We need a floor robot that vacuums and washes in one pass, plus the dock it goes home to. It's for households that don't want to touch the dirt: the dock has to empty the robot, change its water, and wash and dry the mop by itself. We'd supply 60,000 sets a year to a big appliance company that reopens our contract every year, so it has to go together quickly from sub-assemblies we can test first.

The dock with the robot parked should fit a space 450 mm wide, 500 deep and 580 high with its lid shut, and the set should stay under 17 kg. It runs on 230 V with a standard detachable appliance cord and has to pass IEC 60335. The robot uses the 14.4 V lithium-ion cells the customer has approved. It must get under furniture with 120 mm free, pass between legs 400 mm apart, get over 15 mm door sills and keep its wet mop clear of 8 mm carpet. We want two hours on a charge at the normal setting, 0.25 m/s on open floor and at least 10 kPa from the suction fan. It should carry a quarter of a litre of clean water. The dock should hold 2.5 litres of clean water, 2 litres of dirty water and 3.5 litres of dust. Anything the owner rinses has to come out without tools.

We have plastics moulding, sheet metal, machining and board assembly in house. Around us are the usual die casters, extruders, rubber and foam shops, spring makers and platers, and catalogue suppliers for motors, pumps, batteries and sensors.

# The design

**What the brief asks of the machine**

Two machines must meet within a millimetre or two, and one of them arrives on wheels, wet. I take 6 kg as the robot's upper load, though I expect about 4 kg. The hard cases are the ramp, a 15 mm sill, full suction on the battery, and a leak in the dock above live parts.

**Stacking the dock over the robot**

The robot is 360 mm across, so a 450 mm width leaves 90 mm beside it. That is too narrow for the 92 mm blower, so blower, pumps and stores go above. The parking bay's roof is 168.5 mm up at the front. Pumps, heater and blower hang above it, and the tanks and dust bag stand side by side on top, under one lid.

The wash tray needs depth under the mop, which lies behind the wheels. A level deck 32 mm high, reached at 5°, would need 366 mm of ramp ahead of the 360 mm robot, which breaks the 500 mm depth. So the robot parks on the slope itself, 5° nose down. Only the first few centimetres are steeper, at about 11°.

**Keeping the robot low**

A lidar turret would put a 13.7 mm scanner head on a 105 mm body, which leaves about 1 mm under the furniture before it has a cap. I put the scanner inside, behind a 13 mm slot in the bumper. The slot covers 162° of the rim, so the robot can't see behind itself.

For the mop I compare spinning pads with a roller. Behind the wheel wells there is about 130 mm of floor. Two 110 mm pads would fill it, leave no room for deep tanks, and carry their dirt until docking. A 50 mm roller, 236 mm long, leaves room behind it. It is wetted by 12 nozzles and wrung by a steel blade on every turn.

**Wheels, ramp and sills**

Each 70 mm wheel turns at 82 rpm, which gives 0.30 m/s. Three 4:1 spur stages make 64:1 from a 6 W motor. On the 11° apron, 6 kg needs 11.5 N, or 0.20 N m per wheel against 0.3 rated.

At the 0.9 N m peak, the last mesh carries 0.9/0.0144 = 62 N. With a 4.4 mm face, module 0.6 and a form factor of 0.3, that is 79 MPa in the pinion. Acetal yields at about 65 MPa, so the last two gears are PA6-GF30, which holds about 110 MPa when moist; their fatigue life has to be tested. The first sees a quarter of that force and stays acetal.

The gear case is also the swing arm. A tension spring drops the wheel by up to 28 mm. A caster carries the nose, and a small tail roller takes the tail as it meets the ramp. Four steel plates, 112 × 34 × 2.5 mm and 0.3 kg together, sit over the battery to keep the caster down when the rear water tank is full.

**Brush and roller that lift**

The main brush runs at 1,200 rpm through 10:1 gearing, in a housing that swings up. The roller's carrier slides on two steel posts. A crank of 6 mm radius lifts it 12 mm. It hangs 1.5 mm below floor level when down, so it clears the floor by 10.5 mm.

Two springs of about 1.9 N and some 7 N of module weight press the roller down with about 11 N. At a friction of 1 that needs 0.27 N m, against 0.35 rated. The wringing blade's drag comes on top and has to be measured. Lifting takes about 14 N × 6 mm = 0.08 N m, against 0.13 rated.

**Meeting the dock's ports**

Low chocks, 0.8 mm high, hold the parked wheels, and guides outside the tyres centre the robot. While the wheels cross the chocks, the robot tips about its caster and its rear ports stand about 1.9 mm high. The silicone dust nozzle tapers by 1.7 mm and the port is chamfered by 1.2 mm, so 2.9 mm of lead covers it. The 19.3 mm nose then seals in a 19 mm bore. Sprung bronze contacts charge the battery. A cam in the wash tray opens the robot's drain.

**Air, water and mains in one tower**

A 700 W blower empties the bin into a 4 l bag. A relief valve opens at 8 kPa. Over the bag's well, about 253 cm², that still pulls 200 N on the lid, so the lid has cross ribs there.

Both water tanks are one SAN moulding, turned end for end. The mean section of 189 cm² over 147 mm gives 2.8 l below the lid's finger hollows. One pump feeds the wash tray through a heater, one refills the robot and one lifts waste. A warm-air unit dries the roller.

Heater, blower and dryer draw 4.8 + 3.0 + 0.3 = 8.1 A, within the 10 A inlet. A drained drip tray hangs under the hose joints of pumps, heater and valves, and its rear wall separates them from the power unit and control board.

**What 60,000 a year does to the shapes**

At this volume nearly every structural piece is injection moulded, with draft, cored bosses and even walls: 3.5 mm in the dock housing, 2.4 mm in the robot's shell. The dock housing, rear cover and the parts round blower and hoses are flame-retardant ABS, and the robot's chassis is flame-retardant PC-ABS. On the large moulds, halves that meet beside an opening do so on faces leaning about 4°, so they close without rubbing.

Constant sections, such as the roller core and riser, are sawn from extrusion. Flat metal is stamped, foam is die cut and soft ports are pressed in silicone. The wringing blade comes loose in the owner's hands at each rinse, so its stamped edges are brushed to a radius of about 0.2 mm. Motors, pumps, fans, sensors, heaters and the battery are bought as tested units.

**Leads, hoses and putting it together**

Robot leads fan out from one board across the front. The two hoses that follow the roller bend on 20 mm, four times their diameter.

Wheel modules, brush module and robot top are built aside, then lowered in and screwed. The dock's tank bracket, pumps and electrics form one unit that slides in from behind before the rear cover closes. The bin, the robot's waste tank, the dock's tanks and the wash tray lift out. The roller drops when its end holders are squeezed, and the brush guard unclips. Screws would keep the owner from rinsing the trough under the wringing blade without a tool, so it has a clip at each end. With the roller out, both clips are pressed inward, and trough, strainer and blade come down.

**Check against the brief**

The tyres and wheel drive asked for below aren't in the model that follows yet, nor is any ballast that the dock's push test may call for. Both hold up its release.

- Dock space: met, 400 × 494 × 518 mm with the heel, against 450 × 500 × 580. The cord has only 51 mm behind the housing, between the heel's two toes, and needs an angled plug. The lid needs about 790 mm of height as it swings open.
- Mass: met, 14.9 kg of 17 for the set, with the robot taken near its upper load.
- Furniture and legs: met, 105 mm high against 120 and 360 mm wide against 400.
- Sills of 15 mm: missed by the sum, and still to be tested. The chassis floor is at 11.4 mm, so the sloping rim meets the sill first. At 29 N per wheel the climb takes 29 × 28.7 mm = 0.83 N m, close to the peak, and needs a grip of about 1.4, where rubber gives about 1 at best. The tyres need lugs that hook over the edge, and the drive more torque; lug depth, gear strength and the lugs' seat on the dock's low chocks have to be worked out, and the lugs will be louder.
- Carpet: met, 10.5 mm against 8. If the wheels sink right through the pile and the caster doesn't, the tail roller, 2.9 mm up, stops the tilt and leaves the mop 9.0 mm.
- Speed: met, 0.30 m/s against 0.25.
- Two hours: to be tested. 14.4 V × 5.2 Ah is 75 Wh, a mean of 37 W. The fan alone takes 60 W at full power, so full suction won't last two hours. Without the fan the drives are rated at 42 W, so their real loads must be measured, and the battery enlarged if they leave the fan too little.
- Suction: met at the fan, rated 13 kPa against 10. The loss to the brush is to be tested.
- Robot's clean water: met, about 0.3 l against 0.25.
- Dock stores: met, with 2.8 l clean, 2.4 l dirty at the level sensor and a 4 l bag, against 2.5, 2 and 3.5 l.
- Rinsing without tools: met for bin, waste tank, dock tanks, wash tray, brush, roller, and the trough with its strainer and blade.
- Emptying, water change, washing and drying: the dock has the means for each; the results are to be tested.
- Supply: met for the mains, with an IEC 60320 C14 inlet at 230 V. The battery is 14.4 V, but whether its cells are the approved ones isn't shown; the customer has to name them.
- Testable sub-assemblies: met, as wheel modules, brush module and robot top each hold their own motors. Assembly time is not costed, and must be to show that it's quick.
- IEC 60335: to be tested, once insulation distances and leaks at the hose joints are worked through.

Some weak spots stay open. The robot's waste tank holds only about 130 ml, so a sensor may stop the mopping before the clean water is used: it must grow, or the customer agree to trips home to drain, which we have yet to ask. With a full tank the centre of mass lies only about 5 mm ahead of the wheels, by estimate; it has to be weighed, and ballast added if the caster lifts. Some smaller moulds still shut along the direction of pull, and will wear there; those faces must lean too.

Another is the dock's balance: on feet under its housing alone, a push of 20 to 30 N on the open lid is about what tips the dock with the robot parked, and far less does when it is bare. So the base has a heel, two ribbed toes that reach 45 mm out behind, beside the cord, and move the tipping edge back by 78 mm. With the tanks lifted out and no robot, the dock weighs about 8.5 kg, and its centre of mass lies about 0.1 m ahead of the housing's rear feet, by estimate. On those feet 83 N × 0.1 m = 8.3 N m would tip it, or only about 10 N at the top of the lid. The heel adds 83 N × 0.078 m = 6.5 N m, which makes 14.8 N m, or about 19 N. A push test in that state, to a limit still to be set, must show whether this is enough. If it falls short, the base needs ballast, within the 2.1 kg the set has left.

design.py (build123d, millimetres) builds the pieces and their assembly, and ends with product, the parts list, where each made piece names the folder of its shop programs. Its other words: bodies: what moves as one, the first standing still; joins: how the copies of a body hold; joints: a tree, each at 0 in the pose drawn; stops: copies that meet at the end of a range; couples: gears, screws, belts and cables; followers: pushed along until they touch; springs: their two ends; cables: drawn only; order: each copy with the way it comes from, and how far; show: about six seconds of the product at work; bends: pressed aside as the other moves; limbs: a latch, tab or flap that bends as part of its piece; yearly: how many are made in a year; spec: the ratings, loads, sizes and flows of such a product; drives: what moves each axis. Part 1 of 5:

FILE: design.py
"""Robot vacuum mop with its service dock.

The dock is drawn in the product's frame: its front face is y = 0. The robot is drawn about its own
centre and ground plane, nose toward -y, and stands on the ramp nose down.
"""
import functools
import math

from build123d import *


# ---------------------------------------------------------------- moulding and fastening
DRAFT = 0.6
WALL = 2.4
RIB = 1.6
COVE, DOCK_COVE, RIB_COVE = 1, 1.5, 0.5  # inside corners between walls, between the dock's thicker walls, and at the roots of ribs
SHUT_OFF = 4  # the lean of a face on which a mould's halves meet
GATE_RELIEF = 0.5  # sunk opposite a gear's gate, for its vestige
SCREW_D, PILOT_D, CLEAR_D, BOSS_D = 2.9, 2.3, 3.3, 6.2
SMALL_SCREW_D, SMALL_PILOT_D, SMALL_CLEAR_D, SMALL_BOSS_D = 2.2, 1.7, 2.5, 4.8
PRESS, HUB_PRESS = 0.05, 0.1  # interference of a trapped bearing in its seat, and of a flatted shaft in an acetal hub
GLUE = 0.1  # play of a bonded seat
BOARD_T = 1.6
FAR = 700

# ---------------------------------------------------------------- dock, outside
DOCK_W, DOCK_D, DOCK_H = 400, 295, 518
DOCK_WALL, BRACKET_WALL, LID_WALL, TANK_WALL = 3.5, 3, 3, 3
FRONT_HALF, REAR_HALF, FRONT_R, REAR_R = 197.6, 199.2, 66, 64
SEAM_Y, SKIRT_Z, RIM_Z = 228, 1, 506
SHOULDER = [(474, 0), (486, 0.7), (497, 2.5), (RIM_Z, 5)]  # height, inset
ROOF_Z, ROOF_FALL = 168.5, 3
JAMB_Y, JAMB_BEVEL_X, JAMB_BEVEL, JAMB_BLEND = 145, 190, 7, 13
FOOT_Y, FOOT_Z, FOOT_X = 113, 37, 157
BAY_Y, BAY_R = 37, 184
PANEL_W, PANEL_TOP, PANEL_R, PANEL_GAP = 287, 301.5, 24, 0.8
GRIP_Z, GRIP_W, GRIP_H, GRIP_DEPTH, GRIP_RIB_W, GRIP_RIB_PITCH = 278, 58, 25, 2, 32, 9
DOCK_BADGE_Z, BADGE_D, BADGE_T, BEZEL_D, BEZEL_H = 387, 70, 0.5, 81, 12
DECK_TOP, DECK_INSET, BAND_INSET = 508.5, 12, 5.6
LID_Z = 510.5
LID_ROWS = [(512.3, 6), (514.6, 10), (516.6, 18), (DOCK_H, 32)]  # height, inset
BAG_WELL, TANK_WELL = (-172, -46, 38, 245), (-37, 177, 46, 262)
BAG_WELL_R, TANK_WELL_R = 30, 36
DOCK_KEYS = [(36 + 28 * k, 29) for k in range(3)]
INDICATORS = [(-115, 27), (12, 34), (116, 34)]
KEY_D = 19
RAMP_FRONT, RAMP_R, RAMP_BACK, RAMP_HALF, RAMP_KNEE, RAMP_LIP = -154, 48, 88, 199, -95, 2.2
RAMP_WALL, RAMP_CREST_X = 3.5, 188
RAIL_ROWS = [(-158, 160, 1.5, 1), (-135, 152, 7.5, 4), (-110, 144, 13.5, 10), (-83, 138, 19, 15), (-47, 136, 25, 21),
             (2, 136, 30, 26.5), (55, 136, 33.5, 29), (116, 136, 37, 30)]  # y, inner edge, crest height, edge height
TRACK = [(90, -146), (156, -146), (143, -110), (137, -83), (135, -47), (135, 68), (99, 68), (99, -100)]
TRACK_DEPTH, TRACK_PITCH, TRACK_RIB = 1.2, 9, 3.5
NOTCH_Y, NOTCH_H = (-97, -44), 6
SCOOP, SCOOP_Z, SCOOP_R = (144, 112), 25, 45  # a finger hollow beside the wash tray
PITCH, PARK_Y, PARK_Z = 5, 40, 25  # the parked robot's tilt and the place of its ground plane

# ---------------------------------------------------------------- dock, inside
POCKET_W, POCKET_Z, POCKET_DEPTH = 244, (181, 295), 30
PANEL_MAGNETS = [(x, z) for x in (-105, 105) for z in (198, 268)]
STRIKE_Y = 8.8
FILTER_Z, FILTER_D, FILTER_L, FILTER_CLIPS = 225, 22, 110, (-35, 35)
CLIP_W, CLIP_BARB, CLIP_BARB_Y = 8, 0.7, 15
BEZEL_SCREWS = [(-24, DOCK_BADGE_Z), (24, DOCK_BADGE_Z)]
BASE_Z, BASE_FRONT = (3, 6.4), 74
BASE_SCREWS, BASE_SCREW_Y = [(-177, 17), (177, 17)], 134
HEEL_X, HEEL_BACK, HEEL_H = (122, 148), 340, 8  # two toes behind the housing, beside the cord, and the height of their ribs
FEET = [(x, y) for x in (-150, 150) for y in (150, 255)] + [(x, HEEL_BACK - 7) for x in (-135, 135)]
RAMP_CLIPS, HOOK_Z, HOOK_BARB = (-110, -40, 40, 110), 17.1, 0.8
JAMB_SCREWS, JAMB_SCREW_Y = [(x, z) for x in (-174, 174) for z in (70, 125)], 168
FITTING_Y, COLLAR_Y = 232, 226  # tips of the bosses and collars behind the bay
DUST_PORT, DUST_COUPLING = (-29, 122.6), (34, 26)
REFILL_PORT, REFILL_COUPLING = (60, 122.4), (12, 5)
DUST_NOSE, REFILL_NOSE = (19.3, 15, 196, 209.5), (6.2, 2, 185, 200.5)  # diameter, bore, tip and shoulder
NOSE_TAPER, NOSE_TAPER_L, PORT_LEAD = 1.7, 3, 1.2  # lead-ins on both noses, and round the robot's dust port
DOCK_CONTACT_Z = 97
BEACON_Z, BEACON_SCREW_X = 149, 28
DRYER_SLOT, DRYER_SCREWS = (-30, 30, 42, 50), [(-42, 30), (42, 30)]
TRAY_PORTS, TRAY_NIPPLE_Y, TRAY_SENSOR = [(-95, 36.6), (95, 36.6)], 212, (62, 22)  # waste out, warm water in
SUMP_FILTER, SUMP_SPIGOT_D, PORT_GASKET = (-106, -84, 166, 181), 7, (13, 7, 2)
TRAY_GATE, TANK_GATE, BIN_GATE, GATE_DIMPLE = (0, 160), (0, 25), (-40, 0), 0.7
NIPPLE_D, NIPPLE_L, NIPPLE_BORE = 6, 12, 3.8
DRIP_TRAY, DRIP_Z, DRIP_DRAIN = (-14, 156, 37, 246), (250, 264), (146, 215)
DRIP_TOWERS, SPLASH_Z, ELECTRICS_Y = [(x, y) for x in (-3, 145) for y in (142, 235)], (158, 322), 254
FLANGE_Z, BAG_FLOOR, TANK_FLOOR, WELL_DRAFT = 490, 312, 335, 1
DECK_SCREWS = [(-100, 24), (-14, 26), (142, 32), (-179.5, 140), (169, 259), (-110, 266), (70, 274)]
BRACKET_LEGS, BRACKET_REAR_SCREWS, BRACKET_REAR_Y = [(42, 272), (98, 272)], [(0, 440), (115, 440)], 276
BAG_INLET, DUCT_Y, DUCT_DEPTH, DUCT_W = (-109, 440), 256, 24, 44
DUCT_SCREWS = [(BAG_INLET[0] + dx, BAG_INLET[1] + 5) for dx in (-28, 28)]
TANKS, TANK_W, TANK_L, TANK_TOP = [(17, 154), (123, 154)], 105, 213, 505
BLOWER, BLOWER_D, BLOWER_H, BLOWER_PCD, HANGER = (-109, 140), 92, 115, 104, 11
DOCK_PUMPS, DOCK_PUMP_D, DOCK_PUMP_L = [(14 + 56 * k, 94) for k in range(3)], 36, 78
HUNG = TANK_FLOOR - BRACKET_WALL - HANGER
HEATER, HEATER_SPAN, VALVE, VALVE_SPAN = (70, 222), 124, (70, 165), 50
FRESH_SENSOR, WASTE_SENSOR, BAG_SENSOR = (17, 185), (90, 465), (-140, 212)  # under the floor, on the rear wall at 2.4 l, under the bag
TANK_LATCH_X, TANK_LATCH_W, TANK_LATCH_Z, TANK_GROOVE, TANK_LID_T, HANDLE_PEGS = -13, 16, 494, 3.2, 2, [(-30, 0), (30, 0)]
TANK_RIM, TANK_RIM_PITCH = 10.5, 24
TANK_VALVE_D, PORT_D, PORT_DEPTH, PORT_OFFSET, POPPET_LIFT = 14, 17, 2.4, 3.3, 3
RISER_H, RISER_WALL, TANK_PLAY = 143, 2, 0.25  # the waste tank fills from above its water
BAG_SPIGOT, BLOWER_SEAL, BAG_SEAL_T, RELIEF, RELIEF_D = 6, (58, 44, 3), 3, (-66, 66), 26
CHOCK_H, GUIDE_H = 0.8, 4
MUFFLER_D, MUFFLER_Z, MUFFLER_SPAN = 120, (176, 240), 134
HINGE_Y, HINGE_Z, HINGE_X, HINGE_PIN_D, LID_BACK, LID_SWING = 282.5, 512, 134, 2.5, 285.6, 100
HORN_X, HORN_L, HORN_T = (122, 133.4), 12, 4
LID_RAIL = [(286.6, DECK_TOP, COVE), (286.8, 513), (287.8, 516), (289.8, 516), (290, RIM_Z)]  # y, z: its front follows the open lid
LID_RIDGE_W, LID_RIDGE_TOP, LID_RIDGE_LEAN = 3, 511, 0.05
KEY_BOARD, KEY_BOARD_TOP, KEY_BOARD_SCREWS = (-4, 126, 19, 41), 498, [(1, 30), (50, 37), (108, 24)]
CONTROL_BOARD, CONTROL_BOARD_AT, COVER_BOSS_Y = (110, 64), (62, 284), 283
POWER_UNIT_AT, POWER_UNIT_SPAN, INLET_AT, INLET_SPAN = (62, 200), 132, (95, 70), 40
SWITCH_H, KEY_SOCKET, KEY_FLANGE = 7, 4, 1.2

# ---------------------------------------------------------------- robot, outside
ROBOT_R, ROBOT_H, SKIRT, LEAN = 178, 105, 17, 3
TOP_R, TOP_Z, TOP_SEAM_Y, RIM_R, DECK_Z = 160, 103.8, -42, 166, 99
SHELL_FRONT, BUMPER_END = -4.5, -9
STRIP_R, STRIP_Z, STRIP_END = 180, (23, 31), -24
SLOT_Z, SLOT_END = (82.4, 95.4), -27
WINDOW_Y, WINDOW_W, WINDOW_Z = -168, 78, (41.5, 72)
LENS, LASER = (25, 60), (-26, 60)
ROBOT_BADGE_Y, ROBOT_KEYS = -80, [(-60, -80), (60, -80)]
CASTER_Y = -134
SIDE_BRUSH, SIDE_BRUSH_R, SIDE_BRUSH_PHASE, SIDE_ARM_R = (106, -96), 75, 5, 30
TUFT_Z, TUFT_D, TUFT_BEND, TUFT_PRESS, TUFT_SWEEP = 7.5, 2.2, 40, 0.3, 85

# ---------------------------------------------------------------- robot, inside
FLOOR_Z, FLOOR = 11.4, 14.4
DISH_R, DISH_RIM_R, DISH_TOP, DISH_SHIFT = 167, 173.4, 23, 1.5
TOWERS, TOWER_TOP = [(50, -146), (130, -84), (141, 74)], 87
BUMPER_TRAVEL, BUMPER_SCREWS, BUMPER_GUIDES = 4, [(60, -158), (122, -117)], [(92, -130), (159, -34)]
VISOR_R, VISOR_Z, VISOR_POSTS, LEDGE_FALL = 166.5, (81, 96.8), (-36, 36), 0.6
LEAF_ROOT, LEAF_Y, LEAF_TIP, LEAF_Z, LEAF_T = (64, -131), -124, 108, 36, 0.4
LEAF_STRAIGHT, LEAF_KINK = 10, 3  # free, the blade is bent twice as far: each leaf presses with 0.9 N, and 3 N at the stop
BUMPER_SWITCH, BUMPER_SWITCH_Z = (78, -132), 48
CLIFFS = [(67, -143, 14, 9), (149, 56, 9, 14)]
CARPET_SENSOR, WALL_SENSOR, DOCK_EYE = (-47, -126), (-144, -36), (-29, 150)
BATTERY_BAY, BATTERY_Z, BAY_TOP = (-73.5, 73.5, -107, -68), 16.2, 56.5
BATTERY_SCREWS = [(x, y) for x in (-78.5, 78.5) for y in (-100, -75)]
BATTERY_L, BATTERY_PLUG, BATTERY_COVER_T = 144, (-66.5, -82), 2
BAY_ROOF, BATTERY_PAD, PAD_RECESS = BAY_TOP - 2.2, (60, 18, 1.5), 0.4
# The ballast and the steel battery cover keep the caster down with a full tank and the roller lifted.
BALLAST, BALLAST_T, BALLAST_PLATES, BALLAST_Y = (112, 34), 2.5, 4, -83
BALLAST_POSTS = [(x, BALLAST_Y) for x in (-35, 35)]
MAIN_BOARD, MAIN_BOARD_Z, MAIN_BOARD_SCREWS = (-80, 80, -99, -35), 71, [(x, y) for x in (-62, 62) for y in (-93, -71)]
BUTTON_BOARD, BUTTON_BOARD_TOP, BUTTON_BOARD_SCREWS = (-68, 68, -89, -71), 93, [(-46, -80), (46, -80)]
LIDAR, LIDAR_D, LIDAR_Z, LIDAR_SCREWS = (0, -123), 44, 60, [(-30, -116), (30, -116)]
CAMERA_Z, CAMERA_SCREWS = 41, [(-31, -142), (31, -142)]
CASTER_WELL_D, CASTER_ROOF, CASTER_STEM_D, CASTER_TOP, CASTER_TRAIL, CASTER_D = 40, 34, 4, 54, 7, 22
CASTER_STEM_L, CASTER_END_PLAY, CASTER_SLEEVE_D, CASTER_THRUST_D = 30, 0.3, 9, 6
CASTER_AXLE_Z, CASTER_HUB_D, CASTER_LAND, CASTER_CUP_Z, SKID_Z = 11.15, 8, 6, 13, 4
CASTER_NOTCH = (-6.5, 6.5, 15.5, 25, 20)
TAIL, TAIL_D, TAIL_W, TAIL_FORK_T = (155, 7.9), 10, 10, 2  # it clears a level floor by 2.9
TAIL_SCREWS = [(x, TAIL[0]) for x in (-15, 15)]
SIDE_DRIVE_Z, SIDE_DRIVE_SPAN = 24, 40
PANEL_SCREWS, LID_MAGNETS = [(95, -110), (120, -56)], [(112, -20), (120, 54)]
CONTACT_X, CONTACT_Y, CONTACT_Z, CONTACT_W = 20, 176, (24, 40), 12

MODULE, SHIFT, BACKLASH = 0.6, 0.3, 0.1
PINION, GEAR, BRUSH_GEAR = 12, 48, 30
STAGE, GEAR_W, PINION_W, GEAR_PIN_D = MODULE * (PINION + GEAR) / 2, 4, 5, 2
GEAR_GATE_R, IDLER_GATE_R = 5.5, 4.6
MOTOR_NOSE_D, MOTOR_PCD, ROLLER_MOTOR_PCD = 9, 16, 13
BRUSH_NOSE_D = 10  # the bearing boss of a 385 motor
# The teeth and pins in all three gear cases get a plastic-safe synthetic grease before the covers go on
WHEEL_X, WHEEL_D, WHEEL_W, AXLE_Z, HUB_D, TREADS = 116, 70, 20, 35, 61, 18
CASE_X, CASE_FLOOR, CASE_RIM, COVER_T, CASE_WALL = 127.5, 129.5, 143.6, 2, 1.8
ARM_PIVOT, ARM_SWING, ARM_PIN_D, ARM_PIN_L, ARM_PIN_GRIP = (-69, 21), 23, 4, 55, 19
CASE_SCREWS = [(-52.5, 49.2), (-27, 15.5), (19.5, 35)]
WELL_X, WELL_Y, WELL_ROOF = (102, 149), (-74.5, 38), 72
WHEEL_SCREWS, WHEEL_SCREW_Z = [(95, -62), (95, 31), (140, 45)], 24
SPRING_X, SPRING_Z, LEVER_Y, HOOK_Y, DROP_SWITCH = 134.7, 71, -52, 35, (143, -28)

BRUSH, BRUSH_X, BRUSH_D, BRUSH_CORE_D, BRUSH_BORE, BRUSH_TWIST = (-10, 20.2), (-88, 80), 41.5, 16, 11.2, 100  # the blades sweep 0.5 below the ground plane
HOOD_X, HOOD_HALF, HOOD_Z, HOOD_WALL = (-92, 81), 24.5, (7.5, 44.7), 2.2
BRUSH_PIVOT, BRUSH_ARMS, TRUNNION_D = (-54, 32), (-72, 24), 4
BRUSH_LINE = 140  # the gear train's direction from the brush
BRUSH_CASE_FLOOR, BRUSH_CASE_RIM, IDLER_WEB = 83, 93.4, (0.8, 3.2)
HOOD_SCREWS, GUARD_HOOKS, GUARD_SKIDS, LIP_Z = [(-6, 47.2), (-37.6, 20)], (-55, 55), (-84, -35, 0, 40), 0.5
GUARD_KEY_Y, GUARD_KEY_H, GUARD_KEY_LEAN, GUARD_PLAY = (8, 20), 3, 5, 0.3
NECK = (-25, 25, -11, 9)
LIFT_Y, LIFT_Z, CRANK_R, CRANK_PIN_D, LIFT_SEAT, LIFT_CRANKS = 31, 44, 6, 4, 34, (-7.5, 21.5)
TONGUE_Z = LIFT_Z - CRANK_R + CRANK_PIN_D / 2
HOME_SWITCHES, HOME_Z = [(LIFT_CRANKS[0] + 7, 37), (LIFT_CRANKS[1] - 7, 37)], 26  # each sees its crank's pin at the bottom of the stroke

ROLLER_D, ROLLER_L, PILE_T, ROLLER_SEAT_D, SPLINES, ROLLER_DROP = 50, 236, 4, 32, 6, 1.5
ROLLER = (82, ROLLER_D / 2 - ROLLER_DROP)  # right down, in the wash basin; a floor lifts it by the drop, against its springs
CARRIER_FRONT, CARRIER_HALF, CARRIER_R, CARRIER_WALL, SHELF_Z = 42.5, 119, 28.5, 2.2, 40
LIFT_POSTS, POST_D, POST_L, POST_SEAT, BUSH_TOP, POST_SOCKET = [(-85, 35), (85, 35)], 4, 80, 20, 66, 90
LUG_D, LUG_H = 9, 5
ROLLER_SHAFT_D, DOG_PIN_Z, ROLLER_SOCKET_Z, ROLLER_SOCKET = 6, 2, 44, (6, 4)
TROUGH_PEGS, TROUGH_CLIP = [(-100, 48.5), (100, 48.5)], (50, 8, 14.6)  # the clips' y, width and catch
HOLDER_T, HOLDER_HALF, HOLDER_Z, HOLDER_CATCH, HOLDER_BARB = 4, 17, (7, 36), 14.5, 1
HOLDER_TAB_HALF, HOLDER_TAB_H, HOLDER_TAB_T, HOLDER_LUG_W, HOLDER_PLAY = 14, 3.5, 1.3, 10, 0.2
SPRAY, SPRAY_TOP, NOZZLES, SPRAY_INLET, WASTE_PICKUP = (-106, 106, 55, 65.5), 51.5, 12, (78, 60), (-88, 50)
TROUGH, TROUGH_Z = (-CARRIER_HALF + 2, CARRIER_HALF - 2, CARRIER_FRONT + 0.5, ROLLER[0] - ROLLER_D / 2 + 0.7), (13, 34)  # its lip wipes the pile
SCRAPER_T, PICKUP_D = 0.5, 5.2

BIN, BIN_Z, BIN_WALL = (-94, 67.5, -27.5, 22.5), (58.2, 97), 1.8
FILTER, FILTER_T, CHANNEL_X, FLAP_T = (-12, 59, 62.5, 93.5), 8, -76, 1
EMPTYING, EMPTYING_D, FAN, FAN_D, PLENUM_Z = (-29, 83), 19, (28, 78), 62, 90
FAN_SCREWS, EMPTYING_SCREWS = [(-7, 90), (63, 90), (14, 111)], [(-46, 48), (-12, 108)]
ROBOT_PUMP, ROBOT_PUMP_D, ROBOT_PUMP_L, PUMP_LUGS, PUMP_LUG_T, SPEAKER = (110, -12), 18, 46, [(13.5, -14), (13.5, 14)], 2.2, (143, 4)
ROBOT_PUMP_Z = WELL_ROOF + 2 + ROBOT_PUMP_D / 2  # the pumps lie on the wheel housings
ROBOT_TANK_R, ROBOT_TANK_Y, ROBOT_TANK_Z = 169.5, 116.5, (22, 95)
FRESH_X, FRESH_OUTLET, FRESH_FULL, OVERFLOW, OVERFLOW_Z = (-15, 112), (80, 88), (45, 89), (28, 138), 92.5
WASTE_X, WASTE_Y, WASTE_R, WASTE_Z, WASTE_STEP = (-108, -44.5), 58, 158.5, (23.6, 99), (117, 68)
WASTE_PORTS, WASTE_FULL, WASTE_NIPPLE_X, AIR_VENT = [(70, 91.5), (100, 91.5)], (-70, 87), -119, (-133.5, 57)  # air out, water in
WELL_PLAY, WELL_WALL, GASKET_GAP, LID_SEAL = 0.3, 1.6, 1.4, (1.4, 3.45, 3)  # the seal's outer and inner inset, and its height
LID_FIN_L, LID_FIN_T = 1.2, 0.8
DRAIN_Z, DRAIN_STEM_Z, REFILL_SEAL = 16, 14, (19, 12, 4)
FRESH_SCREWS, WASTE_SCREWS, DRAIN, REFILL = [(0, 140), (76, 130)], [(-52, 146), (-92, 126)], (-68, 134), (60, 84)
REFILL_VALVE_D, REFILL_VALVE_Y, COLLAR_H = 10, 159.2, 14

# ================================================================ sketches and features
ALONG_X = Plane.YZ  # sketch in (y, z), heights in x
ALONG_Y = Plane(origin=(0, 0, 0), x_dir=(1, 0, 0), z_dir=(0, -1, 0))  # sketch in (x, z)
SIDES = (1, -1)
UP, DOWN, RIGHT, LEFT, FRONT, BACK = (0, 0, 1), (0, 0, -1), (1, 0, 0), (-1, 0, 0), (0, -1, 0), (0, 1, 0)


def tan(degrees):
    return math.tan(math.radians(degrees))


def polar(r, degrees, centre=(0, 0)):
    return (centre[0] + r * math.cos(math.radians(degrees)), centre[1] + r * math.sin(math.radians(degrees)))


def both(*points):
    """The points and their mirror images across x = 0."""
    return [(side * p[0], *p[1:]) for p in points for side in SIDES]


def poly(*corners):
    """A polygon; a third number rounds that corner."""
    with BuildSketch() as sketch:
        area = sum(a[0] * b[1] - b[0] * a[1] for a, b in zip(corners, corners[1:] + corners[:1]))
        Polygon(*[c[:2] for c in (corners if area > 0 else corners[::-1])], align=None)
        for c in corners:
            if len(c) > 2 and c[2] > 0:
                fillet(sketch.vertices().sort_by_distance((c[0], c[1], 0))[0], c[2])
    return sketch.face()


def rect(x0, x1, y0, y1, r=0):
    with BuildSketch() as sketch:
        with Locations(((x0 + x1) / 2, (y0 + y1) / 2)):
            RectangleRounded(abs(x1 - x0), abs(y1 - y0), r) if r else Rectangle(abs(x1 - x0), abs(y1 - y0))
    return sketch.face()


def tile(at, w, h, r=0):
    return rect(at[0] - w / 2, at[0] + w / 2, at[1] - h / 2, at[1] + h / 2, r)


def disc(at, d):
    return Face(Wire.make_circle(d / 2, Plane((at[0], at[1], 0))))


def slot(a, b, d):
    with BuildSketch() as sketch:
        SlotCenterPoint(((a[0] + b[0]) / 2, (a[1] + b[1]) / 2), b[:2], d)
    return sketch.face()


def merged(*faces):
    return faces[0].fuse(*faces[1:]).clean().face()


def prism(face, start, end, draft=DRAFT, axis="z"):
    """The face drawn from start to end along the axis; it narrows on the way by the draft."""
    plane, way = {"z": (Plane.XY, 1), "x": (ALONG_X, 1), "y": (ALONG_Y, -1)}[axis]
    root = plane.offset(way * start)
    reach = root.z_dir * way * (end - start)
    body = Solid.extrude(root.location * face, reach)
    if draft:
        sides = [f for f in body.faces() if abs(f.normal_at().dot(root.z_dir)) < 0.01]
        body = body.draft(sides, Plane(root.origin, z_dir=reach), draft)
    return body


def rod(at, d, start, end, draft=0, axis="z"):
    return prism(disc(at, d), start, end, draft, axis)


def level(shape, height, axis="z"):
    """The edges that lie flat at this height along the axis."""
    k = "xyz".index(axis)
    return [e for e in shape.edges() if all(abs(tuple(e.position_at(t))[k] - height) < 0.001 for t in (0, 0.4, 1))]


def tub(face, start, end, r, draft=DRAFT, axis="z"):
    """A prism with its far edge rounded."""
    body = prism(face, start, end, draft, axis)
    return body.fillet(r, level(body, end, axis))


def roots(part, height, axis="z"):
    """The edges round all that stands on the flat faces at this height."""
    faces = part.faces().filter_by(GeomType.PLANE).filter_by(lambda f: len(level(f, height, axis)) == len(f.edges()))
    return [e for face in faces for wire in face.inner_wires() for e in wire.edges()]


def creases(shape):
    """The edges at which two faces meet at more than 45 degrees."""
    beside = {}
    for face in shape.faces():
        for edge in face.edges():
            beside.setdefault(edge, []).append(face.normal_at(edge.position_at(0.5)))
    return ShapeList(edge for edge, normals in beside.items() if normals[0].get_angle(normals[-1]) > 45)


def blade(profile, x, width, root, tip):
    """A rib with this profile in (y, z), drafted on its flanks from root to tip."""
    return common(prism(profile, x - width, x + width, 0, "x"), prism(tile((x, 0), width, 2 * FAR), root, tip))


def brick(x0, x1, y0, y1, z0, z1, r=0):
    return prism(rect(x0, x1, y0, y1, r), z0, z1, 0)


def turned(*profile, at=(0, 0), axis="z"):
    """The profile of (radius, height[, corner radius]) revolved about the axis through at."""
    body = Solid.revolve(Plane.XZ.location * poly(*profile), 360, Axis.Z)
    if axis == "y":
        return body.moved(Location((at[0], 0, at[1]), (-90, 0, 0)))
    return body.moved((ALONG_X if axis == "x" else Plane.XY).location * Location((at[0], at[1], 0)))


def lofted(sections, ruled=False, axis="z"):
    """A loft through (height, face) pairs."""
    plane, way = {"z": (Plane.XY, 1), "x": (ALONG_X, 1), "y": (ALONG_Y, -1)}[axis]
    return Solid.make_loft([(plane.offset(way * h).location * f).outer_wire() for h, f in sections], ruled)


def solids(items):
    return [s for item in items for s in (solids(item) if isinstance(item, (list, tuple)) else item.solids())]


def pad(*bodies):
    add(solids(bodies))


def cut(*bodies):
    add(solids(bodies), mode=Mode.SUBTRACT)


def trim(*bodies):
    add(solids(bodies), mode=Mode.INTERSECT)


def common(a, b):
    return max(solids([a.intersect(b)]), key=lambda s: s.volume)


def less(a, *others):
    return max(solids([a.cut(*solids(others))]), key=lambda s: s.volume)


def union(*bodies):
    first, *others = solids(bodies)
    return solids([first.fuse(*others)])[0]


def hexagon(flats, at=(0, 0)):
    return poly(*[polar(flats / math.sqrt(3), 60 * k, at) for k in range(6)])


def grown(box, by):
    return (box[0] - by, box[1] + by, box[2] - by, box[3] + by)


def pilots(places, mouth, floor, axis="z", small=False):
    """Drafted holes for thread-forming screws, no deeper than a core pin bears."""
    d = SMALL_PILOT_D if small else PILOT_D
    depth = min(abs(floor - mouth), 7.5 * d)
    cut([rod(p, d + 0.1, mouth, mouth + math.copysign(depth, floor - mouth), DRAFT, axis) for p in places])


def bosses(places, root, tip, axis="z", small=False, floor=0):
    """Screw bosses from root to tip, cored down to floor above the root."""
    pad([rod(p, SMALL_BOSS_D if small else BOSS_D, tip, root, -DRAFT, axis) for p in places])
    pilots(places, tip, root + math.copysign(floor, tip - root), axis, small)


def seat(at, d, shoulder, end, axis="z"):
    """A spigot for a ball bearing: a short land at the shoulder, and a drafted lead."""
    land = shoulder + math.copysign(2.8, end - shoulder)
    return [rod(at, d, shoulder, land, 0, axis), rod(at, d, land, end, 1, axis)]


def holes(places, start, end, d=CLEAR_D, axis="z"):
    cut([rod(p, d, start, end, 0, axis) for p in places])


def ears(places, toward, start, end, axis="z", small=False):
    """Flat lugs that reach from toward to each screw, with their clearance holes."""
    pad([prism(slot(p, toward(p), 5 if small else 7), start, end, 0, axis) for p in places])
    holes(places, start, end, SMALL_CLEAR_D if small else CLEAR_D, axis)


def barbed(at, root, tip, axis="z", d=NIPPLE_D):
    """A hose nipple with a barb at its tip."""
    r, barb = d / 2, tip - math.copysign(d / 2, tip - root)
    return turned((0, root), (r, root), (r, barb), (1.15 * r, barb), (0.9 * r, tip), (0, tip), at=at, axis=axis)


def bent(legs, angles, t, radius, y0, y1):
    """A strip along x, from y0 to y1 wide, with its underside on z = 0: straight legs, and bends that fold up if positive."""
    at, pieces = Location(), []
    for leg, angle in zip(legs, [*angles, 0]):
        pieces.append(brick(0, leg, y0, y1, 0, t).moved(at))
        at = at * Location((leg, 0, 0))
        if angle:
            centre = radius + t if angle > 0 else -radius
            hinge = Axis((0, 0, centre), (0, -1 if angle > 0 else 1, 0))
            pieces.append(Solid.revolve(ALONG_X.location * rect(y0, y1, 0, t), abs(angle), hinge).moved(at))
            at = at * Location((0, 0, centre), (0, -angle, 0)) * Location((0, 0, -centre))
    return pieces


def spur(teeth, shift):
    """An involute outline: a tooth on +y if the shift is positive, a gap if not."""
    pitch_r, pressure = MODULE * teeth / 2, math.radians(20)
    base_r, tip_r, root_r = pitch_r * math.cos(pressure), pitch_r + MODULE * (1 + shift), pitch_r - MODULE * (1.25 - shift)
    thick = MODULE * (math.pi / 2 + 2 * shift * math.tan(pressure)) - BACKLASH

    def half(r):
        roll = math.acos(min(base_r / r, 1))
        return math.degrees(thick / 2 / pitch_r + math.tan(pressure) - pressure - math.tan(roll) + roll)

    edges, step, radii = [], 360 / teeth, (root_r, (root_r + tip_r) / 2, tip_r)
    for k in range(teeth):
        mid = 90 + step * (k + (shift < 0) / 2)
        rise, fall = [polar(r, mid - half(r)) for r in radii], [polar(r, mid + half(r)) for r in radii[::-1]]
        edges += [Edge.make_three_point_arc(*rise), Edge.make_line(rise[2], fall[0]), Edge.make_three_point_arc(*fall),
                  Edge.make_line(fall[2], polar(root_r, mid + step - half(root_r)))]
    return Face(Wire(edges))


# ================================================================ frames
ROBOT = Location((0, PARK_Y, PARK_Z), (PITCH, 0, 0))
DOCK = Location()


def ground(y):
    """The height of the parked robot's ground plane."""
    return PARK_Z + (y - PARK_Y) * tan(PITCH)


def skin_r(z):
    return ROBOT_R - (z - SKIRT) * tan(LEAN)


def cone(inset, z0=SKIRT, z1=ROBOT_H):
    """The robot's leaning side."""
    return turned((0, z0), (skin_r(z0) - inset, z0), (skin_r(z1) - inset, z1), (0, z1))


# ================================================================ dock, outside
def dock_plan(inset):
    right = [(FRONT_HALF - inset, inset, FRONT_R - inset), (DOCK_W / 2 - inset, SEAM_Y), (REAR_HALF - inset, DOCK_D - inset, REAR_R - inset)]
    return poly(*right, *[(-c[0], *c[1:]) for c in right[::-1]])


def top_plan(inset):
    """The outline of lid, deck and light band."""
    right = [(FRONT_HALF - inset, inset, FRONT_R - inset), (REAR_HALF + 1 - inset, DOCK_D - inset, REAR_R - inset)]
    return poly(*right, *[(-c[0], *c[1:]) for c in right[::-1]])


@functools.cache
def tower(inset):
    """The dock's outer body, or the room inside it."""
    past = min(inset, 1)
    rows = [(z + (past if z == RIM_Z else 0), dock_plan(inset + step)) for z, step in SHOULDER]
    return union(prism(dock_plan(inset), SKIRT_Z - past, SHOULDER[0][0], 0), lofted(rows))


def roof_z(y):
    return ROOF_Z - y * tan(ROOF_FALL)


def niche_y(x, grow=0):
    return BAY_Y + math.sqrt((BAY_R + grow) ** 2 - x ** 2)


def bay_profile(grow, bevel):
    back, foot, top = JAMB_Y + grow + bevel, FOOT_Z - grow - bevel, grow + bevel / 3
    return poly((-20, roof_z(-20) + top), (back, roof_z(back) + top, 15 + grow + bevel), (back, foot + 2, 20 + grow + bevel),
                (FOOT_Y + grow, foot), (FOOT_Y + grow, -20), (-20, -20))


@functools.cache
def bay(grow):
    """The room in which the robot parks: an opening right across, bevelled at the sides, and a round niche."""
    flare = [(JAMB_BEVEL_X - grow / 3, 0), (JAMB_BEVEL_X + 14 - grow / 3, 1.5 * JAMB_BEVEL)]
    rows = [(-x, bay_profile(grow, b)) for x, b in flare[::-1]] + [(x, bay_profile(grow, b)) for x, b in flare]
    bearing = math.degrees(math.asin((JAMB_Y + JAMB_BLEND - 0.3 - BAY_Y) / (BAY_R + JAMB_BLEND)))
    centre = polar(BAY_R + JAMB_BLEND, bearing, (0, BAY_Y))
    blend = [polar(JAMB_BLEND - grow, a, centre) for a in (270, 245, 180 + bearing)]  # from the jamb into the niche
    foot, heel = both((FOOT_X + grow, 60)), (blend[0][0] + grow, blend[0][1])  # the foot's inner wall keeps its thickness up to the jamb
    side = [*Wire.make_polygon([foot[0], *[heel] * (grow > 0), blend[0]], close=False).edges(), Edge.make_three_point_arc(*blend)]
    niche = Face(Wire([Edge.make_line(*foot), *side, Edge.make_three_point_arc(blend[2], (0, BAY_Y + BAY_R + grow), both(blend[2])[1]), *[e.mirror(Plane.YZ) for e in side]]))
    under_roof = prism(poly((-20, roof_z(-20) + grow), (DOCK_D, roof_z(DOCK_D) + grow), (DOCK_D, -20), (-20, -20)), -DOCK_W, DOCK_W, 0, "x")
    apse = common(prism(niche, -20, 200, 0), under_roof)
    cove = [e for e in apse.edges() if e.geom_type != GeomType.LINE and e.center().Z > 0]
    return union(lofted(rows, True, "x"), apse.fillet(DOCK_COVE + grow, cove))


def panel_outline(grow, bottom=100):
    half = PANEL_W / 2 + grow
    return poly((-half, bottom), (half, bottom), (half, PANEL_TOP + grow, PANEL_R + grow), (-half, PANEL_TOP + grow, PANEL_R + grow))


def panel_seat(grow):
    """The rebate for the front panel and the service pocket behind it."""
    rebate = less(prism(panel_outline(PANEL_GAP + grow), -5, 30, 0, "y"), prism(dock_plan(WALL + grow), 0, 400, 0))
    pocket = rect(*grown((-POCKET_W / 2, POCKET_W / 2, *POCKET_Z), grow), 12 + grow)
    return [rebate, tub(pocket, 0, POCKET_DEPTH + grow, DOCK_COVE + grow, 2, "y")]


def bay_windows():
    return [rect(*DRYER_SLOT, 2), tile((0, BEACON_Z), 40, 8, 2), *[tile(p, 12, 16, 1) for p in both((CONTACT_X, 72.5))]]


def clip_window(x, side, y):
    """The window behind a filter clip's barb: it widens with the distance from the barb."""
    return tile((x, FILTER_Z + side * (FILTER_D - CLIP_BARB) / 2), *[size + 2 * (y - CLIP_BARB_Y) * tan(SHUT_OFF) for size in (CLIP_W, CLIP_BARB)])


def dock_room():
    """The inside of the housing, coved where the pocket and the bay's roof meet the front wall."""
    room, front = less(tower(DOCK_WALL), bay(DOCK_WALL), panel_seat(DOCK_WALL)), WALL + DOCK_WALL
    eaves = min(level(room, front, "y"), key=lambda e: e.center().Z)
    return room.fillet(DOCK_COVE, [eaves, *roots(room, front, "y")])


def make_dock_housing():
    with BuildPart() as part:
        pad(tower(0))
        cut(bay(0), brick(-FAR, FAR, SEAM_Y, FAR, -10, FAR))
        cut(panel_seat(0))
        cut(dock_room())
        cut(prism(dock_plan(DOCK_WALL), 0, BASE_Z[1], 0).intersect(brick(-FAR, FAR, FOOT_Y + DOCK_WALL, FAR, 0, 10)),
            brick(-FOOT_X - 2, FOOT_X + 2, FOOT_Y - 1, SEAM_Y, 0, BASE_Z[1]))
        # ports and bosses of the bay
        for port, (d, _) in ((DUST_PORT, DUST_COUPLING), (REFILL_PORT, REFILL_COUPLING)):
            pad(less(rod(port, d + 5, COLLAR_Y, 200, -DRAFT, "y"), rod((0, BAY_Y), 2 * BAY_R + 2, 0, 200)))
            holes([port], 200, COLLAR_Y, d, "y")
        cut([prism(w, SEAM_Y, 180, 1, "y") for w in bay_windows()])
        pad([less(rod(p, NIPPLE_D - 0.1, TRAY_NIPPLE_Y, 190, -DRAFT, "y"), rod((0, BAY_Y), 2 * BAY_R + 2, 0, 200)) for p in TRAY_PORTS])
        cut([rod(p, NIPPLE_BORE, TRAY_NIPPLE_Y, 188, -DRAFT, "y") for p in TRAY_PORTS])
        for x, z in ((CONTACT_X, DOCK_CONTACT_Z), (BEACON_SCREW_X, BEACON_Z), DRYER_SCREWS[1]):
            bosses(both((x, z)), niche_y(x, 1.5), FITTING_Y, "y", floor=1.5)
        bosses(JAMB_SCREWS, JAMB_Y + DOCK_WALL, JAMB_SCREW_Y, "y")
        bosses(BASE_SCREWS, FOOT_Y + DOCK_WALL, BASE_SCREW_Y, "y")
        # service pocket
        bosses(PANEL_MAGNETS, POCKET_DEPTH, STRIKE_Y, "y")
        for x, s in [(x, s) for x in FILTER_CLIPS for s in SIDES]:
            back = POCKET_DEPTH + DOCK_WALL
            finger = [(back, 0), (16.6, 0), (CLIP_BARB_Y, -CLIP_BARB), (11, 0.6), (11, 1.7), (POCKET_DEPTH, 2), (back, 2)]
            cut(prism(clip_window(x, s, POCKET_DEPTH), POCKET_DEPTH, back, -1, "y"))
            pad(prism(poly(*[(y, FILTER_Z + s * (FILTER_D / 2 + z)) for y, z in finger]), x - CLIP_W / 2, x + CLIP_W / 2, 0, "x"))
        holes(BRACKET_LEGS, POCKET_DEPTH, POCKET_DEPTH + DOCK_WALL, axis="y")
        holes(both((92, FILTER_Z)), POCKET_DEPTH, POCKET_DEPTH + DOCK_WALL, 16, "y")
        holes(BEZEL_SCREWS, 0, DOCK_WALL, axis="y")
        pad([prism(rect(x - 12, x + 12, FLANGE_Z - 2, FLANGE_Z), 3, 18, 0, "y") for x in (-70, 70)])  # shelves under the tank bracket
    return part.part


def control_board_screws():
    return [(CONTROL_BOARD_AT[0] + sx * (CONTROL_BOARD[0] / 2 - 5), CONTROL_BOARD_AT[1] + sz * (CONTROL_BOARD[1] / 2 - 5)) for sx in SIDES for sz in SIDES]


def pair(centre, span, across=False):
    return [(centre[0] + s * span / 2 * (not across), centre[1] + s * span / 2 * across) for s in SIDES]


def screw_wells(grow):
    """The rear cover's sunken screw seats."""
    seats = [(p, JAMB_SCREW_Y) for p in JAMB_SCREWS] + [(p, BRACKET_REAR_Y) for p in BRACKET_REAR_SCREWS]
    return [rod(p, 9 + 2 * grow, y + 2.2 - grow, DOCK_D + 5, -DRAFT, "y") for p, y in seats]


def horn_notches(front, low):
    """The room in which the lid's two horns swing down."""
    return [brick(s * (HORN_X[0] - 0.5), s * (HORN_X[1] + 0.5), front, FAR, low, DOCK_H) for s in SIDES]


def horn_y(z):
    """Where the underside of a horn lies at this height, with the lid right open."""
    return HINGE_Y - (HINGE_Z - LID_Z) / math.sin(math.radians(LID_SWING)) - (HINGE_Z - z) * tan(LID_SWING - 90)


def make_rear_cover():
    inside = DOCK_D - DOCK_WALL
    with BuildPart() as part:
        pad(tower(0))
        cut(brick(-FAR, FAR, -10, SEAM_Y + 0.2, -10, FAR))
        cut(tower(DOCK_WALL))
        pad([common(w, tower(1)) for w in screw_wells(2.2)])
        cut(screw_wells(0))
        holes(JAMB_SCREWS, JAMB_SCREW_Y, JAMB_SCREW_Y + 3, axis="y")
        holes(BRACKET_REAR_SCREWS, BRACKET_REAR_Y, BRACKET_REAR_Y + 3, axis="y")
        bosses(pair(INLET_AT, INLET_SPAN), inside, COVER_BOSS_Y, "y")
        cut(horn_notches(HINGE_Y, HINGE_Z - HORN_L - 1))
        cut([brick(s * (HEEL_X[0] - 0.5), s * (HEEL_X[1] + 0.5), DOCK_D - 20, FAR, 0, BASE_Z[1] + HEEL_H + 0.2) for s in SIDES])  # the heel's toes pass through here
        vents = [tile((-100, 190 + 9 * k), 56, 3.5, 1.5) for k in range(10)] + [tile((-40, 18 + 9 * k), 70, 3.5, 1.5) for k in range(4)]
        cut([prism(f, inside, DOCK_D, 0, "y") for f in (*vents, tile(INLET_AT, 28, 21, 2))])
        pad([prism(rect(x - 12, x + 12, FLANGE_Z - 2, FLANGE_Z), inside, inside - 15, 0, "y") for x in (-40, 40)])
        pad([prism(tile((0, z), 264, 2), inside, inside - 7, DRAFT, "y") for z in (100, 345, 400, 465)])
    return part.part


def grip_dish(grow):
    rows = [(-0.5, 0.8), (GRIP_DEPTH + grow, -3)]
    return lofted([(y, slot(*pair((0, GRIP_Z), GRIP_W - GRIP_H), GRIP_H + 2 * (step + grow))) for y, step in rows], True, "y")


def make_front_panel():
    with BuildPart() as part:
        pad(prism(panel_outline(0, ROOF_Z), -5, 30, 0, "y"))
        pad(grip_dish(WALL))
        cut(less(prism(dock_plan(WALL), 0, 400, 0), grip_dish(WALL)))
        trim(prism(dock_plan(0), 0, 400, 0))
        cut(grip_dish(0))
        pad([prism(slot(*pair((0, GRIP_Z + s * GRIP_RIB_PITCH / 2), GRIP_RIB_W - 2), 2.4), GRIP_DEPTH, 0.6, 12, "y") for s in SIDES])
        pad([rod(p, 9, WALL, STRIKE_Y - 2.5, 0, "y") for p in PANEL_MAGNETS])
        holes(PANEL_MAGNETS, STRIKE_Y - 5.5, STRIKE_Y, 6.1, "y")
        pad([prism(tile(p, 30, RIB), WALL, 8, DRAFT, "y") for p in both((60, POCKET_Z[0] + 1.2))])
    return part.part


def make_badge_bezel():
    r = BEZEL_D / 2
    with BuildPart() as part:
        pad(turned((r, 0), (r - 2.5, BEZEL_H, 1.5), (0, BEZEL_H), (0, BEZEL_H - 2.6), (r - 4.2, BEZEL_H - 2.6, COVE), (r - 2.2, 0)))
        cut(rod((0, 0), BADGE_D + 0.4, BEZEL_H - BADGE_T, BEZEL_H))
        bosses([(x, 0) for x, _ in BEZEL_SCREWS], BEZEL_H - 2.6, 0)
    return part.part


def make_badge():
    with BuildPart() as part:
        with BuildSketch():
            Circle(BADGE_D / 2)
        extrude(amount=BADGE_T)
    return part.part


def lid_body(inset):
    rows = [(z - inset, top_plan(step + inset)) for z, step in LID_ROWS]
    return union(prism(top_plan(LID_ROWS[0][1] + inset), LID_Z - inset - min(inset, 1), rows[0][0], 0), lofted(rows))

def make_dock_lid():
    axis = (HINGE_Y, HINGE_Z)
    with BuildPart() as part:
        pad(lid_body(0))
        cut(brick(-FAR, FAR, LID_BACK, FAR, 0, FAR))  # hinge edge
        cut(less(lid_body(LID_WALL), brick(-FAR, FAR, LID_BACK - WALL, FAR, 0, FAR)))
        pad([common(rod(axis, 6, s * (HINGE_X + 8.3), s * (HINGE_X + 21), 0, "x"), prism(top_plan(LID_ROWS[0][1] + 0.3), 500, 520, 0)) for s in SIDES])
        pad([common(rod(axis, 6, s * (HINGE_X + 21), s * DOCK_W / 2, 0, "x"), prism(top_plan(LID_ROWS[0][1]), 500, LID_Z, 0)) for s in SIDES])  # a floor under the pin's way in
        cut([brick(s * (HINGE_X - 0.3), s * (HINGE_X + 8.3), HINGE_Y - 5, FAR, 0, FAR) for s in SIDES])
        cut([rod(axis, HINGE_PIN_D, s * HINGE_X, s * FAR, 0, "x") for s in SIDES])
        pad([common(prism(tile(p, 8, 1.6), DECK_TOP, DOCK_H, -DRAFT), union(lid_body(1), brick(-FAR, FAR, 12, 30, 500, 511))) for p in both((100, 19.5))])  # it lies on these when shut
        pad(prism(rect(*grown(BAG_WELL, 3.2), BAG_WELL_R + 3.2) - rect(*grown(BAG_WELL, 1.2), BAG_WELL_R + 1.2), DOCK_H, LID_Z + 0.2, 0.5).intersect(lid_body(1)))
        pad([prism(tile((x, DOCK_D / 2), RIB, 225), DOCK_H - LID_WALL + 0.2, LID_Z + 1, DRAFT) for x in (17, 123)])
        pad([prism(rect(BAG_WELL[0] - 2, BAG_WELL[1] + 2, y - 1, y + 1), DOCK_H - LID_WALL + 0.2, LID_Z + 1, DRAFT) for y in (80, 120, 160, 200)])  # against the blower's suction
        # two horns stop the open lid against the deck, beside its rail
        pad([prism(rect(s * HORN_X[0], s * HORN_X[1], HINGE_Y - 2, HINGE_Y + HORN_L), LID_Z, LID_Z + HORN_T, DRAFT) for s in SIDES])
        pad([common(prism(rect(x - 1, x + 1, HINGE_Y - 26, HINGE_Y), LID_Z, DOCK_H, -DRAFT), lid_body(1)) for x, in both((HORN_X[0] + 1.5,), (HORN_X[1] - 1.5,))])
        pad([common(prism(rect(s * HORN_X[0], s * (HINGE_X + 18), HINGE_Y - 7.6, HINGE_Y - 5), LID_Z, DOCK_H, 0), lid_body(1)) for s in SIDES],  # ties each horn to its knuckle
            [common(prism(rect(s * (HINGE_X + 8.3), s * (HINGE_X + 10.9), HINGE_Y - 26, HINGE_Y - 2), LID_Z, DOCK_H, 0), lid_body(1)) for s in SIDES])
    return part.part


BAG_SEAL = (grown(BAG_WELL, 4.5), grown(BAG_WELL, 0))


def make_bag_seal():
    with BuildPart() as part:
        pad(prism(rect(*BAG_SEAL[0], BAG_WELL_R + 4.5), 0, BAG_SEAL_T, 0))
        cut(prism(rect(*BAG_SEAL[1], BAG_WELL_R), 0, BAG_SEAL_T, 0))
    return part.part


def make_light_band():
    under = DECK_TOP - 2.5
    with BuildPart() as part:
        pad(prism(top_plan(BAND_INSET), under, DECK_TOP, 0))
        fillet(part.faces().sort_by(Axis.Z)[-1].edges(), 1.5)
        pad(prism(top_plan(9), under, under - 2.2, 0))
        cut(prism(top_plan(DECK_INSET - 0.2), under, DECK_TOP, 0), prism(top_plan(15), under - 3, under, 0))
        cut(brick(-HORN_X[1] - 0.5, HORN_X[1] + 0.5, SEAM_Y, FAR, 0, FAR))  # it ends at the hinges
    return part.part


def wells(grow):
    return [rect(*grown(BAG_WELL, grow), BAG_WELL_R + grow), rect(*grown(TANK_WELL, grow), TANK_WELL_R + grow)]


def lid_rest():
    """A section of the ridge that the open lid's heel bears on, and of the rail that its back leans on"""
    swing = math.radians(LID_SWING)
    heel = HINGE_Y + (LID_BACK - HINGE_Y) * math.cos(swing) - (HINGE_Z - LID_Z) * math.sin(swing)
    front = heel - LID_RIDGE_W
    return poly((front - 1, RIM_Z), (front - 1, DECK_TOP), (front, DECK_TOP, RIB_COVE), (front + 1, LID_RIDGE_TOP), (heel - LID_RIDGE_LEAN, LID_RIDGE_TOP), (heel, DECK_TOP, RIB_COVE), *LID_RAIL)


def make_deck():
    under, flange = DECK_TOP - 2.5, FLANGE_Z + WALL
    with BuildPart() as part:
        pad(prism(top_plan(DECK_INSET), under, DECK_TOP, 0))
        pad([prism(w, under, z, DRAFT) for w, z in zip(wells(2.4), (flange + 2 / 3 * BAG_SEAL_T, flange))])  # the bag's well stands on a seal
        fillet(roots(part, under), COVE)
        pad(brick(0.5 - HORN_X[0], HORN_X[0] - 0.5, HINGE_Y, DOCK_D - BAND_INSET, under, DECK_TOP))
        pad(blade(lid_rest(), 0, 2 * HORN_X[0] - 3, under, DOCK_H))
        cut(horn_notches(horn_y(under), under))
        foot = HINGE_Z - HORN_L
        stop = poly((horn_y(under), under), (horn_y(foot), foot), (horn_y(foot) - 2, foot), (horn_y(foot) - 2.2, under))
        gusset = poly((horn_y(foot) - 1, under), (horn_y(foot) - 1, foot), (horn_y(foot) - 2, foot), (horn_y(foot) - 11, under))
        for s in SIDES:  # the stops for the lid's horns
            pad(blade(stop, s * sum(HORN_X) / 2, HORN_X[1] - HORN_X[0], under, foot), [blade(gusset, s * x, 1.8, under, foot) for x in (HORN_X[0] + 1.5, HORN_X[1] - 1.5)])
        cut([prism(w, DECK_TOP, flange, DRAFT) for w in wells(0.2)])
        holes(DOCK_KEYS, under, DECK_TOP, KEY_D + 0.6)
        cut([prism(slot(*pair(p, 4), 3.5), under, DECK_TOP, 0) for p in INDICATORS])
        bosses(DECK_SCREWS, under, flange)
        bosses(KEY_BOARD_SCREWS, under, KEY_BOARD_TOP, small=True)
        lug = merged(disc((HINGE_Y, HINGE_Z), 5.6), poly((HINGE_Y - 2.8, HINGE_Z), (HINGE_Y + 2.8, HINGE_Z), (HINGE_Y + 2.8, DECK_TOP), (HINGE_Y - 3, DECK_TOP)))
        pad([prism(lug, s * HINGE_X, s * (HINGE_X + 8), 0, "x") for s in SIDES])
        cut([rod((HINGE_Y, HINGE_Z), HINGE_PIN_D + 0.25, s * HINGE_X, s * (HINGE_X + 8), 0, "x") for s in SIDES])
    return part.part


def make_button():
    """A button's cap, with its top on z = 0; its flange traps it under the panel."""
    r = KEY_D / 2
    with BuildPart() as part:
        pad(turned((0, 0), (r - 0.05, 0, 0.6), (r, -3.2), (r + KEY_FLANGE, -3.2), (r + KEY_FLANGE, -4.2), (r - 1.3, -4.2), (r - 1.4, -1.6), (0, -1.6)))
        pad(rod((0, 0), 5.6, -1.6, -KEY_SOCKET - 2, DRAFT))
        holes([(0, 0)], -KEY_SOCKET - 2, -KEY_SOCKET, 3.38)
    return part.part


def make_indicator():
    with BuildPart() as part:
        pad(prism(slot((-2, 0), (2, 0), 3.5), -2.5, 0.2, 0), prism(slot((-2, 0), (2, 0), 6), -3.7, -2.5, 0))
    return part.part


def ramp_deck(drop):
    """All that lies under the running surface, or that far under it."""
    return prism(poly((RAMP_FRONT - 6, RAMP_LIP - 1.1 - drop), (RAMP_KNEE - 8, ground(RAMP_KNEE - 8) - drop, 150), (130, ground(130) - drop), (130, -20), (RAMP_FRONT - 6, -20)), -210, 210, 0, "x")


def deck_z(y):
    return min(ground(y), RAMP_LIP + (y - RAMP_FRONT) * 0.2)


def ramp_plan(inset):
    half, back = RAMP_HALF - inset, FOOT_Y - 0.1 - inset
    right = [(half, RAMP_FRONT + inset, RAMP_R - inset), (half, back), (140 + inset, back), (140 + inset, RAMP_BACK - inset)]
    return poly(*right, *[(-c[0], *c[1:]) for c in right[::-1]])


@functools.cache
def ramp_body(inset):
    def section(y, inner, crest, edge):
        shoulder = min(deck_z(y) + 2.5, (deck_z(y) + crest) / 2)
        points = [(inner - 3, deck_z(y) - 1.3), (inner + 7, shoulder), (RAMP_CREST_X, crest), (RAMP_HALF + 2, edge - 1)]
        return poly(*[(x, z - inset) for x, z in points], (RAMP_HALF + 2, -15), (inner - 3, -15))

    rail = lofted([(row[0], section(*row)) for row in RAIL_ROWS], axis="y")
    plan = prism(ramp_plan(inset), -inset, 45, 1)
    scoops = [Solid.make_sphere(SCOOP_R + inset, Plane((*p, SCOOP_Z + SCOOP_R), z_dir=RIGHT)) for p in both(SCOOP)]
    return less(common(union(ramp_deck(inset), rail, rail.mirror(Plane.YZ)), plan), scoops)


def ramp_notches():
    """Hand holds at both sides, and the step over the base."""
    notch = poly((NOTCH_Y[0] - 1, -1), (NOTCH_Y[1] + 1, -1), (NOTCH_Y[1] - 4, NOTCH_H, 2), (NOTCH_Y[0] + 4, NOTCH_H, 2))
    return [prism(notch, s * (RAMP_HALF - 6), s * 210, 0, "x") for s in SIDES] + [prism(rect(-FOOT_X + 4, FOOT_X - 4, BASE_FRONT - 1, 130), BASE_Z[1] + 0.2, -1, -SHUT_OFF)]


def wheel_stops():
    """A low chock ahead of each parked wheel keeps the robot on its contacts; a guide outside each wheel centres it on the ports."""
    touch, inner = PARK_Y - math.sqrt(CHOCK_H * (WHEEL_D - CHOCK_H)) - 0.4, WHEEL_X + WHEEL_W / 2 + 0.6
    chock = poly(*[(y, ground(y) + z) for y, z in ((touch - 14, -2), (touch - 1, CHOCK_H), (touch, CHOCK_H), (touch + 3, -2))])
    guide = poly((inner + 5, 20), (inner, 35), (inner, 66), (inner + 2, 66), (inner + 2, 35.4), (inner + 7, 20.4))
    right = [blade(chock, WHEEL_X, WHEEL_W, 20, 30), common(prism(guide, 35, 20, -DRAFT), less(ramp_deck(-GUIDE_H), ramp_deck(2)))]
    return right + [s.mirror(Plane.YZ) for s in right]


def make_ramp():
    ribs = [brick(-FAR, FAR, y - TRACK_RIB / 2, y + TRACK_RIB / 2, 0, 50) for y in (PARK_Y + TRACK_PITCH * k for k in range(-20, 3))]
    track = prism(poly(*TRACK), 0, 50, 0).cut(ramp_deck(TRACK_DEPTH), *ribs)
    with BuildPart() as part:
        pad(ramp_body(0))
        cut(ramp_body(RAMP_WALL))
        cut(track, [s.mirror(Plane.YZ) for s in track.solids()])
        stiffeners = [prism(rect(x - 0.7, x + 0.7, -120, BASE_FRONT - 4), 0, 40, -DRAFT) for x in (-116, -58, 0, 58, 116)]
        pad([common(s, ramp_deck(RAMP_WALL - 0.5)) for s in stiffeners])
        pad(wheel_stops())
        cut(ramp_notches(), [brick(x - 6, x + 6, RAMP_BACK - 5, RAMP_BACK + 1, 17, 22) for x in RAMP_CLIPS])
    return part.part


# ================================================================ dock, inside
def clip_y():
    """The inner face of the ramp's rear wall at the clips' barbs."""
    return RAMP_BACK - RAMP_WALL - 0.4


def hook_window(x):
    """The tapered room under the barb of one of the base's hooks."""
    return prism(tile((x, clip_y() - 0.1 + HOOK_BARB / 2), CLIP_W, HOOK_BARB), HOOK_Z, 0, -SHUT_OFF)


def make_base():
    low, top = BASE_Z
    with BuildPart() as part:
        pad(prism(dock_plan(DOCK_WALL + 0.7).intersect(rect(-FAR, FAR, FOOT_Y + DOCK_WALL + 0.3, FAR)).face(), low, top, 0),
            brick(-FOOT_X + 5, FOOT_X - 5, BASE_FRONT, FOOT_Y + 10, low, top, 4))
        pad([brick(x - 5, x + 5, BASE_SCREW_Y, BASE_SCREW_Y + WALL, top, z + 4.5) for x, z in BASE_SCREWS])
        holes(BASE_SCREWS, BASE_SCREW_Y - 1, BASE_SCREW_Y + WALL + 1, axis="y")
        face = clip_y() - 0.1
        hook = poly((face - 2.1, low), (face - 0.2, low), (face, HOOK_Z), (face + HOOK_BARB, HOOK_Z), (face + HOOK_BARB, 18), (face - 0.4, 21.5), (face - 1.7, 21.5), (face - 2.1, top))
        cut([hook_window(x) for x in RAMP_CLIPS])
        pad([blade(hook, x, CLIP_W, low, 22) for x in RAMP_CLIPS])
        pad([prism(rect(-130, 130, y - 0.8, y + 0.8), top, top + 4, DRAFT) for y in (245, 280)])
        # the heel's toes: the rear cover bears on their ribs when the dock is pushed back, and a cross rib shuts each notch
        toe_rib = poly((225, low + 1), (225.2, top + HEEL_H), (DOCK_D + 5, top + HEEL_H), (HEEL_BACK - 5, top + 1), (HEEL_BACK - 4.9, low + 1))
        pad([brick(s * HEEL_X[0], s * HEEL_X[1], 225, HEEL_BACK, low, top, 3) for s in SIDES])
        pad([blade(toe_rib, s * x, 2, low + 1, top + HEEL_H) for s in SIDES for x in (HEEL_X[0] + 1.2, HEEL_X[1] - 1.2)])
        pad([prism(rect(s * (HEEL_X[0] + 1.2), s * (HEEL_X[1] - 1.2), DOCK_D + 1, DOCK_D + 3), top, top + HEEL_H, DRAFT) for s in SIDES])
        pad([brick(x - 15, x + 15, RAMP_BACK + 0.05, RAMP_BACK + 1.35, top, top + 3) for x in (-75, 75)])  # keep the ramp on the hooks
        pad([prism(tile((x, 80), 40, 2), low, 0, 0) for x in (-75, 75)])  # the tongue stands on these
        pad(rod(DRIP_DRAIN, NIPPLE_D + 0.2, top, top + NIPPLE_L, DRAFT))  # the drip tray drains through this
        cut(rod(DRIP_DRAIN, NIPPLE_BORE, top + NIPPLE_L, low, -DRAFT))
        cut(rod(TRAY_GATE, 14, top, top - GATE_DIMPLE, 45))  # takes the vestige of the wash tray's gate
    return part.part


def tray_plan(inset):
    return disc((0, BAY_Y), 2 * (BAY_R - 1.3 - inset)).intersect(rect(-138 + inset, 138 - inset, RAMP_BACK + 1 + inset, FAR, 6 - inset)).face()


def under_ground(drop):
    return prism(poly((0, ground(0) - drop), (300, ground(300) - drop), (300, 0), (0, 0)), -FAR, FAR, 0, "x")
